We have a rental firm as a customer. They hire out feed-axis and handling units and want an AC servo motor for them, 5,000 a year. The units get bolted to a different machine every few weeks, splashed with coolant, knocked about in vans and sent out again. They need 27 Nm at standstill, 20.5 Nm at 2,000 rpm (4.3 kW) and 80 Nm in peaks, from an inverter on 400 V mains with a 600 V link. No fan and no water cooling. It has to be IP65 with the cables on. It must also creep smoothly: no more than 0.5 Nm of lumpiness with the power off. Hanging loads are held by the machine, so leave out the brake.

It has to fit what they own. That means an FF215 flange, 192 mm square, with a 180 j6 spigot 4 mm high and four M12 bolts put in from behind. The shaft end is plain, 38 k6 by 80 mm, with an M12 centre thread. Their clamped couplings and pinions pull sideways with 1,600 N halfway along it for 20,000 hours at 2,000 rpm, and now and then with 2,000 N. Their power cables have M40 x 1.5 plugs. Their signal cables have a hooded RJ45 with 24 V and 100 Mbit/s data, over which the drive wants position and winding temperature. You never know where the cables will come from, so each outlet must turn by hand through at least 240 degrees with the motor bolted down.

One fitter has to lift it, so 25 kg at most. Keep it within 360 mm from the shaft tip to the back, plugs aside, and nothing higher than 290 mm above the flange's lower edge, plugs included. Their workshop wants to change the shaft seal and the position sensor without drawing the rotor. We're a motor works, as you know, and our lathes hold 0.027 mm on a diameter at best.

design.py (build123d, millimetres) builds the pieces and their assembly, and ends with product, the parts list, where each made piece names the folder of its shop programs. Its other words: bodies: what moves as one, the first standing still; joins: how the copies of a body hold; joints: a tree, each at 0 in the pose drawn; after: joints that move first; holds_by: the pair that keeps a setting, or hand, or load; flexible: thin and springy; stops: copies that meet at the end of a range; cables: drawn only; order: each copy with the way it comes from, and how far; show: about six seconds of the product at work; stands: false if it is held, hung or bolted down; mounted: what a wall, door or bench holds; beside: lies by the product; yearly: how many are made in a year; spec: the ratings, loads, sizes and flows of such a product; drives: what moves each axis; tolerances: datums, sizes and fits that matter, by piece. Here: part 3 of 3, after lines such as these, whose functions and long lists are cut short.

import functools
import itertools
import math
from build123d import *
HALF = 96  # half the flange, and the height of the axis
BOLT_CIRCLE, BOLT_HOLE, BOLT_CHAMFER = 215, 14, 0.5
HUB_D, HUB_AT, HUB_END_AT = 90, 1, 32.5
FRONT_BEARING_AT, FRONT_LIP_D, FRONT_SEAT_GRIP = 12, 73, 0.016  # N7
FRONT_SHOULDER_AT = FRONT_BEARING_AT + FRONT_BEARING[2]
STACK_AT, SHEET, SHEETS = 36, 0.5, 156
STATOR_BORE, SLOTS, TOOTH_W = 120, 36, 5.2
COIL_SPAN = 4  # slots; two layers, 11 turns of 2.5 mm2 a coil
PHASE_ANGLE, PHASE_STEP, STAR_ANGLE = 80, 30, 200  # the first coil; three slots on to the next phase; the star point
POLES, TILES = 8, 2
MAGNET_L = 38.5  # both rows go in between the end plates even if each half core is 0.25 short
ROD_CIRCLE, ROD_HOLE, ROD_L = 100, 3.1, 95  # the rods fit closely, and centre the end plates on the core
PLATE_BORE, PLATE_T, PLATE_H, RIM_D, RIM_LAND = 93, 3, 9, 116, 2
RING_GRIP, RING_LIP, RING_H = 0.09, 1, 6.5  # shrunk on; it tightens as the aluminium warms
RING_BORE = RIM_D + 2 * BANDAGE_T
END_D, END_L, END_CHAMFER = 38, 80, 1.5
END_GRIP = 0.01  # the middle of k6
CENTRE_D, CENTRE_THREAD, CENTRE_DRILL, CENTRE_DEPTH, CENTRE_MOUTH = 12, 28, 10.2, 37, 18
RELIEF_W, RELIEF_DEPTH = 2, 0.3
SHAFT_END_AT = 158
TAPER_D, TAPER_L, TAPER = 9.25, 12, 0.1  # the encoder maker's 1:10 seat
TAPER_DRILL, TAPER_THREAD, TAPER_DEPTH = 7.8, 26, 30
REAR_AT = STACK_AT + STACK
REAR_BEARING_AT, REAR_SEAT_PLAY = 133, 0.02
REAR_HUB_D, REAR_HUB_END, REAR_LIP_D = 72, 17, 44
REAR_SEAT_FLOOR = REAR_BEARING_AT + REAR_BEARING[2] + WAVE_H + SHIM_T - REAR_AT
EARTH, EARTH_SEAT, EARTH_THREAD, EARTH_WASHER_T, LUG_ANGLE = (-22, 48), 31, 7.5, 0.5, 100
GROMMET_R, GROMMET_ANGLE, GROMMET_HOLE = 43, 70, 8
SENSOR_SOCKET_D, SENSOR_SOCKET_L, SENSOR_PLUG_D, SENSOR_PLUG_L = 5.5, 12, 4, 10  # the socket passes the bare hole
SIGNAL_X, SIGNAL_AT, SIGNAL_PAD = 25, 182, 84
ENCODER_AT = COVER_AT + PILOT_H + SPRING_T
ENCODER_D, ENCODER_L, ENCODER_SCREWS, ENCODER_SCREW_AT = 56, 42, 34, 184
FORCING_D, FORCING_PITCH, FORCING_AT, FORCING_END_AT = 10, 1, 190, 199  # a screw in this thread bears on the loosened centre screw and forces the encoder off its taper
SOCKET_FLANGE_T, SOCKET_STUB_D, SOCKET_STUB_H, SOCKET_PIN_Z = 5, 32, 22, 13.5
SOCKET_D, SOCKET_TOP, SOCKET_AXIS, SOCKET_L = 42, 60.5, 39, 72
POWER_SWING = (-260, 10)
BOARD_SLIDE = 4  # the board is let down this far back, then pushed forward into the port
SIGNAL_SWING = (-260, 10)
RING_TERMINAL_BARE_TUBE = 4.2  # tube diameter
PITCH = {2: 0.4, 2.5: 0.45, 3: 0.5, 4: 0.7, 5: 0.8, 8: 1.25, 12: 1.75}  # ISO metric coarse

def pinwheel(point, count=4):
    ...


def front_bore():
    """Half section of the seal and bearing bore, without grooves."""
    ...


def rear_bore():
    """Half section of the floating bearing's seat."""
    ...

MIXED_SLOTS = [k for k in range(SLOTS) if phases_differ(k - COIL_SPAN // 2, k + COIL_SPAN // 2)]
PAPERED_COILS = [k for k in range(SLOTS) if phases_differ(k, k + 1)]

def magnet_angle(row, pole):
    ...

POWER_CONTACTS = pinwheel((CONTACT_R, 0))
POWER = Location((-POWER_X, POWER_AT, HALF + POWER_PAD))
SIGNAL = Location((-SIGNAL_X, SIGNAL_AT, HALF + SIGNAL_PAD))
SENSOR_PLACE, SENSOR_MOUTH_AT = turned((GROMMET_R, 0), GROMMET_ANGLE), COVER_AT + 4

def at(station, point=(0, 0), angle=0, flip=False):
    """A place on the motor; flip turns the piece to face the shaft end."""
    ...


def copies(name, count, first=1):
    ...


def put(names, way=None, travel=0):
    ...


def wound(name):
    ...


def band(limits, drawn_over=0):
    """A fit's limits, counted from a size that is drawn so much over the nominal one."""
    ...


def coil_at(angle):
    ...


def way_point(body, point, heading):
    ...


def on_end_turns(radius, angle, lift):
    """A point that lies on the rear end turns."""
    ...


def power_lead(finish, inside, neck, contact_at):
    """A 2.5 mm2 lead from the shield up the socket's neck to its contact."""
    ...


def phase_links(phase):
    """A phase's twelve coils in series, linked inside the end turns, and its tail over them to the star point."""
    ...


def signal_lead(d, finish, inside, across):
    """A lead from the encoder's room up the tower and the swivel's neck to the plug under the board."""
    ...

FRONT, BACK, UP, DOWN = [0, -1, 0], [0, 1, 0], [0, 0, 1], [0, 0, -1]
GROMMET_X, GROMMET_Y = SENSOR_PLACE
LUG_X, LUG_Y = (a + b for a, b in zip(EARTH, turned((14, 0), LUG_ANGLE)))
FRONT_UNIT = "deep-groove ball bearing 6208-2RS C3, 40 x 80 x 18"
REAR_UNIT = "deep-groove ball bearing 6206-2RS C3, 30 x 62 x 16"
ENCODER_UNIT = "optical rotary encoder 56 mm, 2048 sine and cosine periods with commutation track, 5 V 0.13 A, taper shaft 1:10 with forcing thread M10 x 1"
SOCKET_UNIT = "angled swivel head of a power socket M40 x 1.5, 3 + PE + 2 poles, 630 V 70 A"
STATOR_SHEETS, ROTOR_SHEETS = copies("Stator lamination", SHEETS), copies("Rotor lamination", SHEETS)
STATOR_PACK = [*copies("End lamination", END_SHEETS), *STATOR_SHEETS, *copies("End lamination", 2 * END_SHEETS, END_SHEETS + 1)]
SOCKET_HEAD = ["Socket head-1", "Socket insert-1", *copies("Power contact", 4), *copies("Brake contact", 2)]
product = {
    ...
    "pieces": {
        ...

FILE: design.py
        "Shaft": {"folder": "shaft", "material": "steel C45", "finish": "bright steel",
                  "threads": [{"male": False, "d": CENTRE_D, "pitch": PITCH[CENTRE_D], "from": [0, 0, -END_L], "to": [0, 0, CENTRE_THREAD - END_L]},
                              {"male": False, "d": 5, "pitch": PITCH[5], "from": [0, 0, SHAFT_END_AT - TAPER_L], "to": [0, 0, SHAFT_END_AT - TAPER_THREAD]}]},
        "Seal collar": {"folder": "seal_collar", "material": "bearing steel 100Cr6", "finish": "bright steel"},
        "Rotor lamination": {"folder": "rotor_lamination", "material": "electrical steel M400-50A", "finish": "steel"},
        "Magnet": {"bought": f"NdFeB arc magnet N38SH, 36 degrees x {MAGNET_L} x 3.5, nickel plated", "material": "neodymium", "finish": "nickel", "grams": 36.3},
        "End plate": {"folder": "end_plate", "material": "aluminium 6061-T6", "finish": "aluminium"},
        "Securing ring": {"folder": "securing_ring", "material": "stainless steel 304", "finish": "stainless steel"},
        "Rotor tie rod": {"bought": f"ROD M3x{ROD_L}"},
        "Tie rod nut": {"bought": "ISO10511 M3"},
        "Bandage": {"bought": "resin-impregnated glass-fibre banding tape 0.2 thick", "material": "glass-fibre fabric", "finish": "#b9b47a plastic", "grams": 25},
        # Each bearing is one unit; its balls and seals are drawn with the outer ring, and its cage is left out
        "Front inner ring": {"bought": FRONT_UNIT, "material": "steel", "finish": "bright steel", "grams": 106},
        "Front outer ring": {"bought": FRONT_UNIT, "material": "steel", "finish": "bright steel", "grams": 264},
        "Rear inner ring": {"bought": REAR_UNIT, "material": "steel", "finish": "bright steel", "grams": 58},
        "Rear outer ring": {"bought": REAR_UNIT, "material": "steel", "finish": "bright steel", "grams": 142},
        "Bore circlip": {"bought": "bevelled bore circlip 80 x 2.5, 15 degrees", "material": "spring steel", "finish": "blackened spring steel", "grams": 22, "flexible": True},
        "Shaft circlip": {"bought": "shaft circlip DIN 471 40 x 1.75, groove 37.5 x 1.85", "material": "spring steel", "finish": "blackened spring steel", "grams": 6, "flexible": True},
        "Wave washer": {"bought": "wave spring washer for bearing 6206, 61.6 x 52.3 x 0.7, 120 N", "material": "spring steel", "finish": "bright steel", "grams": 4.6},
        "Bearing shim": {"bought": "bearing shim 50 x 61.6 x 0.5", "material": "spring steel", "finish": "bright steel", "grams": 4},
        "Bearing O-ring": {"bought": "ORING 61.5x2"},
        "Front bearing O-ring": {"bought": "ORING 79.5x2"},
        "Shaft seal": {"bought": "rotary shaft seal 50 x 80 x 8, type AS, FKM", "material": "rubber FKM", "finish": "#35302c rubber", "grams": 45},
        "Grommet": {"bought": "slit rubber grommet for an 8 mm hole, 4.5 mm wall", "material": "rubber", "finish": "black rubber", "grams": 0.4},
        "Earth lug": {"bought": "bare ring terminal 2.5 mm2, M4", "material": "copper, tinned", "finish": "tin", "grams": 1.2},
        # Its teeth aren't drawn
        "Earth washer": {"bought": "serrated lock washer DIN 6798 A 4.3 x 8 x 0.5", "material": "spring steel", "finish": "zinc steel", "grams": 0.1},
        "Screw M4": {"bought": "ISO4762 M4x8"},
        "Spring plate": {"folder": "spring_plate", "material": "stainless spring steel 301", "finish": "stainless steel"},
        "Encoder body": {"bought": ENCODER_UNIT, "material": "aluminium", "finish": "aluminium", "grams": 200,
                         "threads": [{"male": False, "d": 3, "pitch": PITCH[3], "from": [x, y, 0], "to": [x, y, 8]} for x, y in pinwheel((0, ENCODER_SCREWS / 2), 2)]},
        "Encoder shaft": {"bought": ENCODER_UNIT, "material": "steel", "finish": "bright steel", "grams": 26,
                          "threads": [{"male": False, "d": FORCING_D, "pitch": FORCING_PITCH, "from": [0, 0, FORCING_END_AT - SHAFT_END_AT], "to": [0, 0, FORCING_AT - SHAFT_END_AT]}]},
        "Encoder screw": {"bought": "ISO4762 M3x6"},
        # It comes with the encoder, and has a locking patch
        "Encoder centre screw": {"bought": "ISO4762 M5x50"},
        "Encoder plug": {"bought": "keyed 14-pole crimp plug, 2 mm pitch", "material": "PA6", "finish": "black plastic", "grams": 2},
        "Cover O-ring": {"bought": "ORING 104x2"},
        "Cover screw": {"bought": "ISO4762 M5x16", "finish": "blackened steel"},
        # Flange, head, contacts, pin and both O-rings are sold as one socket, whose own friction holds the swivel
        "Power base O-ring": {"bought": "ORING 27x1.5"},
        "Socket flange": {"bought": "square flange 40 x 40 for an angled M40 socket head", "material": "zinc", "finish": "#33363a paint", "grams": 68},
        "Socket screw": {"bought": "ISO4762 M4x10", "finish": "blackened steel"},
        "Power swivel O-ring": {"bought": "ORING 28.5x2"},
        "Socket head": {"bought": SOCKET_UNIT, "material": "zinc", "finish": "#33363a paint", "grams": 260,
                        "threads": [{"male": False, "d": 3, "pitch": PITCH[3], "from": [SOCKET_STUB_D / 2, 0, SOCKET_PIN_Z], "to": [SOCKET_D / 2 - 0.8, 0, SOCKET_PIN_Z]}]},
        "Socket insert": {"bought": SOCKET_UNIT, "material": "PBT-GF30 V0", "finish": "#a3261e plastic", "grams": 24},
        "Power contact": {"bought": SOCKET_UNIT, "material": "brass", "finish": "gold", "grams": 4.6},
        "Brake contact": {"bought": SOCKET_UNIT, "material": "brass", "finish": "gold", "grams": 1.7},
        "Swivel pin": {"bought": "ISO4026 M3x6", "finish": "blackened steel"},
        "Signal base O-ring": {"bought": "ORING 22x1.5"},
        "Swivel base": {"folder": "swivel_base", "material": "aluminium A380", "finish": "#33363a paint"},
        "Swivel base screw": {"bought": "ISO4762 M3x10", "finish": "blackened steel"},
        "Swivel screw": {"bought": "dog-point set screw ISO 4028 M3 x 6 with a locking patch", "material": "steel", "finish": "blackened steel", "grams": 0.2,
                         "threads": [{"male": True, "d": 3, "pitch": PITCH[3], "from": [0, 0, 1.6], "to": [0, 0, 6]}]},
        "Tolerance ring": {"bought": "tolerance ring 18 x 19 x 4, slips at 1.5 N m", "material": "stainless spring steel 301", "finish": "stainless steel", "grams": 0.4, "flexible": True},
        "Signal swivel O-ring": {"bought": "ORING 15x1.5"},
        "Interface housing": {"folder": "interface_housing", "material": "aluminium A380", "finish": "#33363a paint"},
        "Port gasket": {"folder": "port_gasket", "material": "rubber NBR", "finish": "black rubber"},
        "Interface board": {"folder": "interface_board", "material": "FR4", "finish": "green"},
        "Signal jack": {"bought": "screened and potted RJ45 board jack with 100BASE-TX transformers and supply taps, 0.35 A", "material": "PBT-GF30", "finish": "black plastic", "grams": 6},
        "Harness header": {"bought": "shrouded pin header 2 x 8, 1.27 mm pitch", "material": "PA6", "finish": "black plastic", "grams": 0.5},
        "Harness plug": {"bought": "keyed 16-pole crimp plug, 1.27 mm pitch", "material": "PA6", "finish": "white plastic", "grams": 0.4},
        "Cable sleeve": {"bought": "slit rubber cable sleeve with two lips, for a 12 mm hole 21 long", "material": "rubber", "finish": "black rubber", "grams": 1.2},
        "Board screw": {"bought": "ISO4762 M2.5x6"},
        "Lid gasket": {"folder": "lid_gasket", "material": "rubber NBR", "finish": "black rubber"},
        "Interface lid": {"folder": "interface_lid", "material": "aluminium A380", "finish": "#33363a paint"},
        "Lid screw": {"bought": "ISO4762 M2x8"},
        "Protective cap": {"bought": "ribbed protective cap 18 x 28", "material": "LDPE", "finish": "black plastic", "grams": 2},
    },
    "bodies": {
        "frame": ["Front shield-1"],
        "rotor": ["Shaft-1", "Seal collar-1", "Shaft circlip-1", "Front inner ring-1", "Rear inner ring-1", *ROTOR_SHEETS, *copies("Magnet", POLES * TILES), "Bandage-1",
                  *copies("End plate", 2), *copies("Securing ring", 2), *copies("Rotor tie rod", 4), *copies("Tie rod nut", 8), "Encoder shaft-1", "Encoder centre screw-1"],
        "power swivel": [*SOCKET_HEAD, "Swivel pin-1"],
        "signal swivel": ["Interface housing-1", "Signal swivel O-ring-1", "Tolerance ring-1", "Port gasket-1", "Interface board-1", "Signal jack-1", "Harness header-1", "Harness plug-1",
                          "Cable sleeve-1", *copies("Board screw", 3), "Lid gasket-1", "Interface lid-1", *copies("Lid screw", 4)],
    },
    "joins": [
        # The die clinches each sheet onto the pegs of the one before; the two halves of the rotor's core lie back to back
        *[[a, b, "crimp"] for pack in (STATOR_PACK, ROTOR_SHEETS[:SHEETS // 2], ROTOR_SHEETS[SHEETS // 2:]) for a, b in zip(pack, pack[1:])],
        *[["Earth pin-1", name, "press"] for name in ("Front shield-1", *STATOR_SHEETS, "Rear shield-1")],
        # The impregnating resin bonds all that lies in the stack to every neighbour; one is named for each
        *[[liner, STATOR_SHEETS[SHEETS // 2], "glue"] for liner in copies("Slot liner", SLOTS)],
        *[[wedge, liner, "glue"] for wedge, liner in zip(copies("Slot wedge", SLOTS), copies("Slot liner", SLOTS))],
        *[[f"Coil-{k + 1}", f"Slot liner-{(k - COIL_SPAN // 2) % SLOTS + 1}", "glue"] for k in range(SLOTS)],
        *[[f"Slot separator-{n}", f"Slot liner-{k + 1}", "glue"] for n, k in enumerate(MIXED_SLOTS, 1)],
        *[[f"{end} phase paper-{n}", f"Coil-{k + 1}", "glue"] for end in ("Front", "Rear") for n, k in enumerate(PAPERED_COILS, 1)],
        *[[name, "Coil-1", "glue"] for name in copies("Phase separator", 2)],
        *[[name, "Coil-1", "tie"] for name in copies("Lacing", 2)],
        ["Temperature sensor-1", coil_at(GROMMET_ANGLE), "glue"],
        ["Star point-1", coil_at(STAR_ANGLE), "glue"],
        *[[sheet, "Shaft-1", "press"] for sheet in ROTOR_SHEETS[round(RELIEF_W / SHEET):]],
        # Each magnet is bonded to all the sheets under it, and the bandage to all the magnets
        *[[f"Magnet-{k * POLES + p + 1}", ROTOR_SHEETS[(2 * k + 1) * SHEETS // (2 * TILES)], "glue"] for k in range(TILES) for p in range(POLES)],
        *[["Bandage-1", name, "glue"] for name in (f"Magnet-{POLES + 1}", *copies("End plate", 2))],
        ["Securing ring-1", "End plate-1", "press"], ["Securing ring-2", "End plate-2", "press"],
        ["Front inner ring-1", "Shaft-1", "press"], ["Rear inner ring-1", "Shaft-1", "press"], ["Seal collar-1", "Shaft-1", "press"],
        ["Front outer ring-1", "Front shield-1", "press"], ["Shaft seal-1", "Front shield-1", "press"],
        # Rubber that is only squeezed: the rear outer ring still floats along the axis, against the wave washer
        ["Bearing O-ring-1", "Rear shield-1", "press"], ["Bearing O-ring-1", "Rear outer ring-1", "press"],
        ["Front bearing O-ring-1", "Front shield-1", "press"], ["Front bearing O-ring-1", "Front outer ring-1", "press"],
        ["Sensor socket-1", "Grommet-1", "press"], ["Cable sleeve-1", "Interface housing-1", "press"], ["Port gasket-1", "Interface housing-1", "glue"],
        # The plugs are held by their contacts and keys, and pull out by hand
        ["Encoder plug-1", "Encoder body-1", "press"], ["Harness plug-1", "Harness header-1", "press"], ["Sensor plug-1", "Sensor socket-1", "press"],
        ["Signal jack-1", "Interface board-1", "solder"], ["Harness header-1", "Interface board-1", "solder"],
    ],
    "joints": [
        {"name": "shaft", "type": "hinge", "on": "frame", "moves": "rotor", "at": [0, 0, HALF], "axis": FRONT},
        {"name": "power swivel", "type": "hinge", "on": "frame", "moves": "power swivel", "at": list(POWER.position), "axis": UP, "range": list(POWER_SWING),
         "after": {"signal swivel": -180}, "holds_by": ["Power swivel O-ring-1", "Socket head-1"]},
        # The tolerance ring drags at about 1.5 N m; the set screw stands clear in its groove, and only keeps the housing from lifting out
        {"name": "signal swivel", "type": "hinge", "on": "frame", "moves": "signal swivel", "at": list(SIGNAL.position), "axis": UP, "range": list(SIGNAL_SWING),
         "after": {"power swivel": -90}, "holds_by": ["Tolerance ring-1", "Swivel base-1"]},
    ],
    "stops": [
        *[{"joint": "power swivel", "at": end, "between": ["Swivel pin-1", "Socket flange-1"]} for end in POWER_SWING],
        *[{"joint": "signal swivel", "at": end, "between": ["Interface housing-1", "Swivel base-1"]} for end in SIGNAL_SWING],
    ],
    # 132 turns a phase, winding factor 0.945, 2.2 mWb a pole: 140 V at 1000 rpm, and 2.2 N m/A when warm.
    # That gives 27 N m at stall with 12.3 A, 20.5 N m at 2000 rpm (4.3 kW), and 80 N m at 40 A.
    "drives": [{"joint": "shaft", "by": [STATOR_SHEETS[SHEETS // 2], f"Magnet-{POLES + 1}"], "rated": 20.5, "peak": 80, "speed": 2000 * 6, "brake": False}],

    # Supply; the inverter stands in its own cabinet, and holds the stop circuit (safe torque off).
    #   U, V, W: inverter on a 600 V link, 12.3 A, 40 A peak -> power contacts (70 A) -> three 2.5 mm2 leads -> twelve coils in series a phase -> three ends to the star point.
    #   PE: inverter -> fourth power contact -> green-yellow lead -> earth lug on the rear shield's bare boss -> earth pin -> each sheet, and the front shield;
    #       the round end sheets through their pegs; cover, swivel base and interface housing through their screws and the tolerance ring.
    #   No brake: its two contacts stay empty.
    #   24 V, 0.1 A: inverter -> signal jack -> interface board, which makes 5 V (0.3 A) and, from that, 3.3 V (0.17 A).
    #   Data: 100 Mbit/s through the jack's transformers. Both cables' screens reach the housing through the board's three screws.
    #   Encoder: 5 V from the board, five signal pairs to its amplifiers and comparators, through the screened 12-core harness.
    #   Temperature sensor: 1 mA from the board's 3.3 V divider, through a branch of the harness, the sensor plug and its socket.
    # The leads are drawn with the swivels at home; they are laid at mid-swing, and twist 135 degrees each way
    "cables": [
        power_lead("brown plastic", [(on_end_turns(70, PHASE_ANGLE, 1.5), (1, 0, 0)), ((12, 137.8, 168), (0.9, 0, 0.45))], (-3.8, 0.5), POWER_CONTACTS[2]),
        power_lead("black plastic", [(on_end_turns(69, PHASE_ANGLE + PHASE_STEP, 1.5), (0.5, 0, 0.85)), ((29.5, 137.7, 177), (0.1, -0.1, 1))], (0, -4), POWER_CONTACTS[3]),
        power_lead("grey plastic", [(on_end_turns(72, PHASE_ANGLE + 2 * PHASE_STEP, 1.5), (-0.6, 0, 0.8)), ((40, 137.8, 166), (-0.4, 0, 0.9))], (3.8, 0.5), POWER_CONTACTS[0]),
        power_lead("#7fae2a plastic", [((-LUG_X, REAR_AT + EARTH_SEAT - RING_TERMINAL_BARE_TUBE / 2, HALF + LUG_Y), (0.17, 0, 0.98))], (0, 5), POWER_CONTACTS[1]),
        *[wire for phase in range(3) for wire in phase_links(phase)],
        {"d": 2, "finish": "white plastic", "through": [
            way_point("frame", on_end_turns(66, GROMMET_ANGLE, 1.3), (0.34, 0, -0.94)),
            way_point("frame", (-GROMMET_X, SENSOR_MOUTH_AT - SENSOR_SOCKET_L, HALF + GROMMET_Y), BACK)]},
        # Each branch of the harness makes a loop under the cover, so that it is plugged in before the cover goes on
        signal_lead(4.5, "grey plastic", [((0, ENCODER_AT + ENCODER_L + 3, HALF + 20), UP), ((18, 211, HALF + 38), (1, 0.15, 0)), ((41, 215, HALF + 8), (0, 0.05, -1)),
                                          ((0, 218, HALF - 39), (-1, 0, 0)), ((-40, 212, HALF), (0, -0.3, 0.95)), ((-32, 194, HALF + 27), (0.35, -0.6, 0.7)),
                                          ((-23.5, SIGNAL_AT + 0.5, HALF + 58), (0, -0.05, 1))], 1.5),
        signal_lead(2, "white plastic", [((-GROMMET_X, SENSOR_MOUTH_AT + SENSOR_PLUG_L / 2, HALF + GROMMET_Y), BACK), ((-10, 186, HALF + 41), (0.3, 0.95, 0)),
                                        ((8, 200, HALF + 43), (1, 0, 0)), ((23, 185, HALF + 40), FRONT), ((8, 172, HALF + 45), (-1, 0, 0.05)),
                                        ((-15, 176, HALF + 45.8), (-1, 0.15, 0.1)), ((-26, SIGNAL_AT - 4, HALF + 58), (-0.15, 0.1, 1))], -2.5),
    ],
    # Both shields go onto the stack with flange sealant, and every screw with threadlocker; the tie screws take 8 N m and the lid screws 0.2 N m
    "order": [
        {"group": "stator", "steps": [
            put(STATOR_PACK[0]), *[put(sheet, BACK, 2 * SHEET) for sheet in STATOR_PACK[1:]], put("Earth pin-1", BACK, 100),
            put(copies("Slot liner", SLOTS), BACK, 90),
            # Separators and papers are tucked in through the slots' mouths and between the end turns as the coils are laid
            *[wound(name) for name in copies("Coil", SLOTS) + copies("Slot separator", len(MIXED_SLOTS))],
            *[wound(name) for end in ("Front", "Rear") for name in copies(f"{end} phase paper", len(PAPERED_COILS))],
            put(copies("Slot wedge", SLOTS), BACK, 110),
            *[wound(name) for name in copies("Phase separator", 2) + copies("Lacing", 2)],
            put(["Temperature sensor-1", "Star point-1"], BACK, 10)]},
        {"group": "core", "steps": [
            put("End plate-1"), *[put(sheet, BACK, 2 * SHEET) for sheet in ROTOR_SHEETS], put("End plate-2", BACK, 10),
            put(copies("Rotor tie rod", 4), FRONT, 100), put(copies("Tie rod nut", 4), FRONT, 15), put(copies("Tie rod nut", 8, 5), BACK, 15)]},
        {"group": "rotor", "steps": [
            put("Shaft-1"), put("@core", BACK, 135),
            *[put(f"Magnet-{k * POLES + p + 1}", list(at(0, angle=magnet_angle(k, p)).x_axis.direction), 20) for k in range(TILES) for p in range(POLES)],
            wound("Bandage-1"), put("Securing ring-1", FRONT, 120), put("Securing ring-2", BACK, 50)]},
        {"group": "front shield", "steps": [
            put("Front shield-1"), put("Front bearing O-ring-1", FRONT, 35),
            put(["Front inner ring-1", "Front outer ring-1"], FRONT, 40), put("Bore circlip-1", FRONT, 20)]},
        # The shaft stands on the anvil: on its bare rear shoulder for the front bearing and the collar, then on its output end for the rear bearing.
        # A sleeve presses each bearing by its inner ring
        {"group": "drive end", "steps": [
            put("@rotor"), put("@front shield", FRONT, 125), put("Shaft circlip-1", FRONT, 95), put("Seal collar-1", FRONT, 95),
            put(["Rear inner ring-1", "Rear outer ring-1"], BACK, 30)]},
        {"group": "rear shield", "steps": [
            put("Rear shield-1"), put("Earth lug-1", FRONT, 45), put("Earth washer-1", FRONT, 45), put("Screw M4-1", FRONT, 50),
            put("Bearing shim-1", FRONT, 55), put("Wave washer-1", FRONT, 55), put("Bearing O-ring-1", FRONT, 45)]},
        {"group": "encoder", "steps": [put(["Encoder body-1", "Encoder shaft-1"]), put("Spring plate-1", FRONT, 20), put(copies("Encoder screw", 2), FRONT, 25)]},
        {"group": "board", "steps": [put("Interface board-1"), put("Signal jack-1", UP, 10), put("Harness header-1", DOWN, 10)]},
        {"group": "housing", "steps": [put("Interface housing-1"), put("Tolerance ring-1", DOWN, 20), put("Signal swivel O-ring-1", DOWN, 10)]},
        # The module is built on the cover, and the finished harness is fed up through tower, base and neck by its smallest plug
        {"group": "cover", "steps": [
            put("Encoder cover-1"), put("Signal base O-ring-1", UP, 10), put("Swivel base-1", UP, 10), put(copies("Swivel base screw", 4), UP, 30),
            put("@housing", UP, 25), put("Swivel screw-1", [-1, 0, 0], 15),
            {"put": ["@board"], "path": [[0, BOARD_SLIDE, 0], [0, 0, 30]]}, put(copies("Board screw", 3), UP, 25),
            *[{"put": [name], "path": [[0, 0, -90], [0, -40, 0]]} for name in ("Harness plug-1", "Cable sleeve-1")],
            put("Port gasket-1", FRONT, 5), put("Lid gasket-1", UP, 5), put("Interface lid-1", UP, 10), put(copies("Lid screw", 4), UP, 20)]},
        {"group": "grommet", "steps": [put("Sensor socket-1"), put("Grommet-1", FRONT, 15)]},
        put("@drive end"), put("Shaft seal-1", FRONT, 95),
        put("@stator", BACK, 150), put("@rear shield", BACK, 60), put(copies("Tie screw", 4), BACK, 150),
        # The sensor's socket has come through the bare hole, and is pushed back into it with the grommet round it
        put("@grommet", BACK, 20),
        put("@encoder", BACK, 25), put("Encoder centre screw-1", BACK, 75), put(copies("Screw M4", 3, 2), BACK, 55),
        put("Power base O-ring-1", UP, 10), put("Socket flange-1", UP, 10), put(copies("Socket screw", 4), UP, 35),
        put("Power swivel O-ring-1", UP, 10), put(SOCKET_HEAD, UP, 25), put("Swivel pin-1", [1, 0, 0], 15),
        put("Cover O-ring-1", BACK, 60), put(["Encoder plug-1", "Sensor plug-1"], BACK, 10), put("@cover", BACK, 65), put(copies("Cover screw", 4), BACK, 25),
        put("Protective cap-1", UP, 20),
    ],
    "show": [
        {"move": {"signal swivel": -90}, "seconds": 0.7},
        {"move": {"power swivel": -180}, "seconds": 1},
        {"move": {"shaft": 1080}, "seconds": 1.8},
        {"move": {"shaft": 0}, "seconds": 1.3},
        {"move": {"power swivel": 0, "signal swivel": 0}, "seconds": 1.2},
    ],
    # ISO 286: the shaft end is k6, and the bearing bores are N7 and H7 on every land between their grooves
    "tolerances": {
        "Shaft": {"features": [{"at": [(END_D + END_GRIP) / 2, 0, -END_L / 2], "size": band((0.002, 0.018), END_GRIP)}]},
        "Front shield": {"features": [{"at": [front_bore()[1][0], 0, z], "size": band((-0.039, -0.009), -FRONT_SEAT_GRIP)}
                                      for z in (HUB_AT + 3, FRONT_BEARING_AT + 3, FRONT_SHOULDER_AT - 3)]},
        "Rear shield": {"features": [{"at": [rear_bore()[1][0], 0, z], "size": band((0, 0.03), REAR_SEAT_PLAY)} for z in (REAR_HUB_END + 3, REAR_SEAT_FLOOR - 3)]},
        "End plate": {"features": [{"at": [(RING_BORE + RING_GRIP) / 2, 0, PLATE_H - RIM_LAND / 2], "size": "js8"},
                                   *[{"at": [x, y, PLATE_T / 2], "d": ROD_HOLE, "position": 0.1} for x, y in pinwheel((ROD_CIRCLE / 2, 0))]]},
        "Securing ring": {"features": [{"at": [RING_BORE / 2, 0, -RIM_LAND / 2], "size": "JS8"}]},
    },
    "stands": False,
    "mounted": ["Front shield-1"],
    "beside": ["Protective cap-1"],
    "spec": {
        # IP65 holds with both plugs mated; the signal plug's hood seals on the port's gasket
        "grams": 20870, "size": [2 * HALF, None, None], "volts": 400, "watts": 4300, "ip": 65,
        "mates": [["Front shield-1", f"PCD {BOLT_CIRCLE}"], ["Shaft-1", f"M{CENTRE_D}"]],
        "loads": [{"joint": "shaft", "newton_metres": 80}, {"on": "Shaft-1", "newtons": 2000, "way": DOWN, "at": [0, -END_L / 2, HALF]}],
    },
}
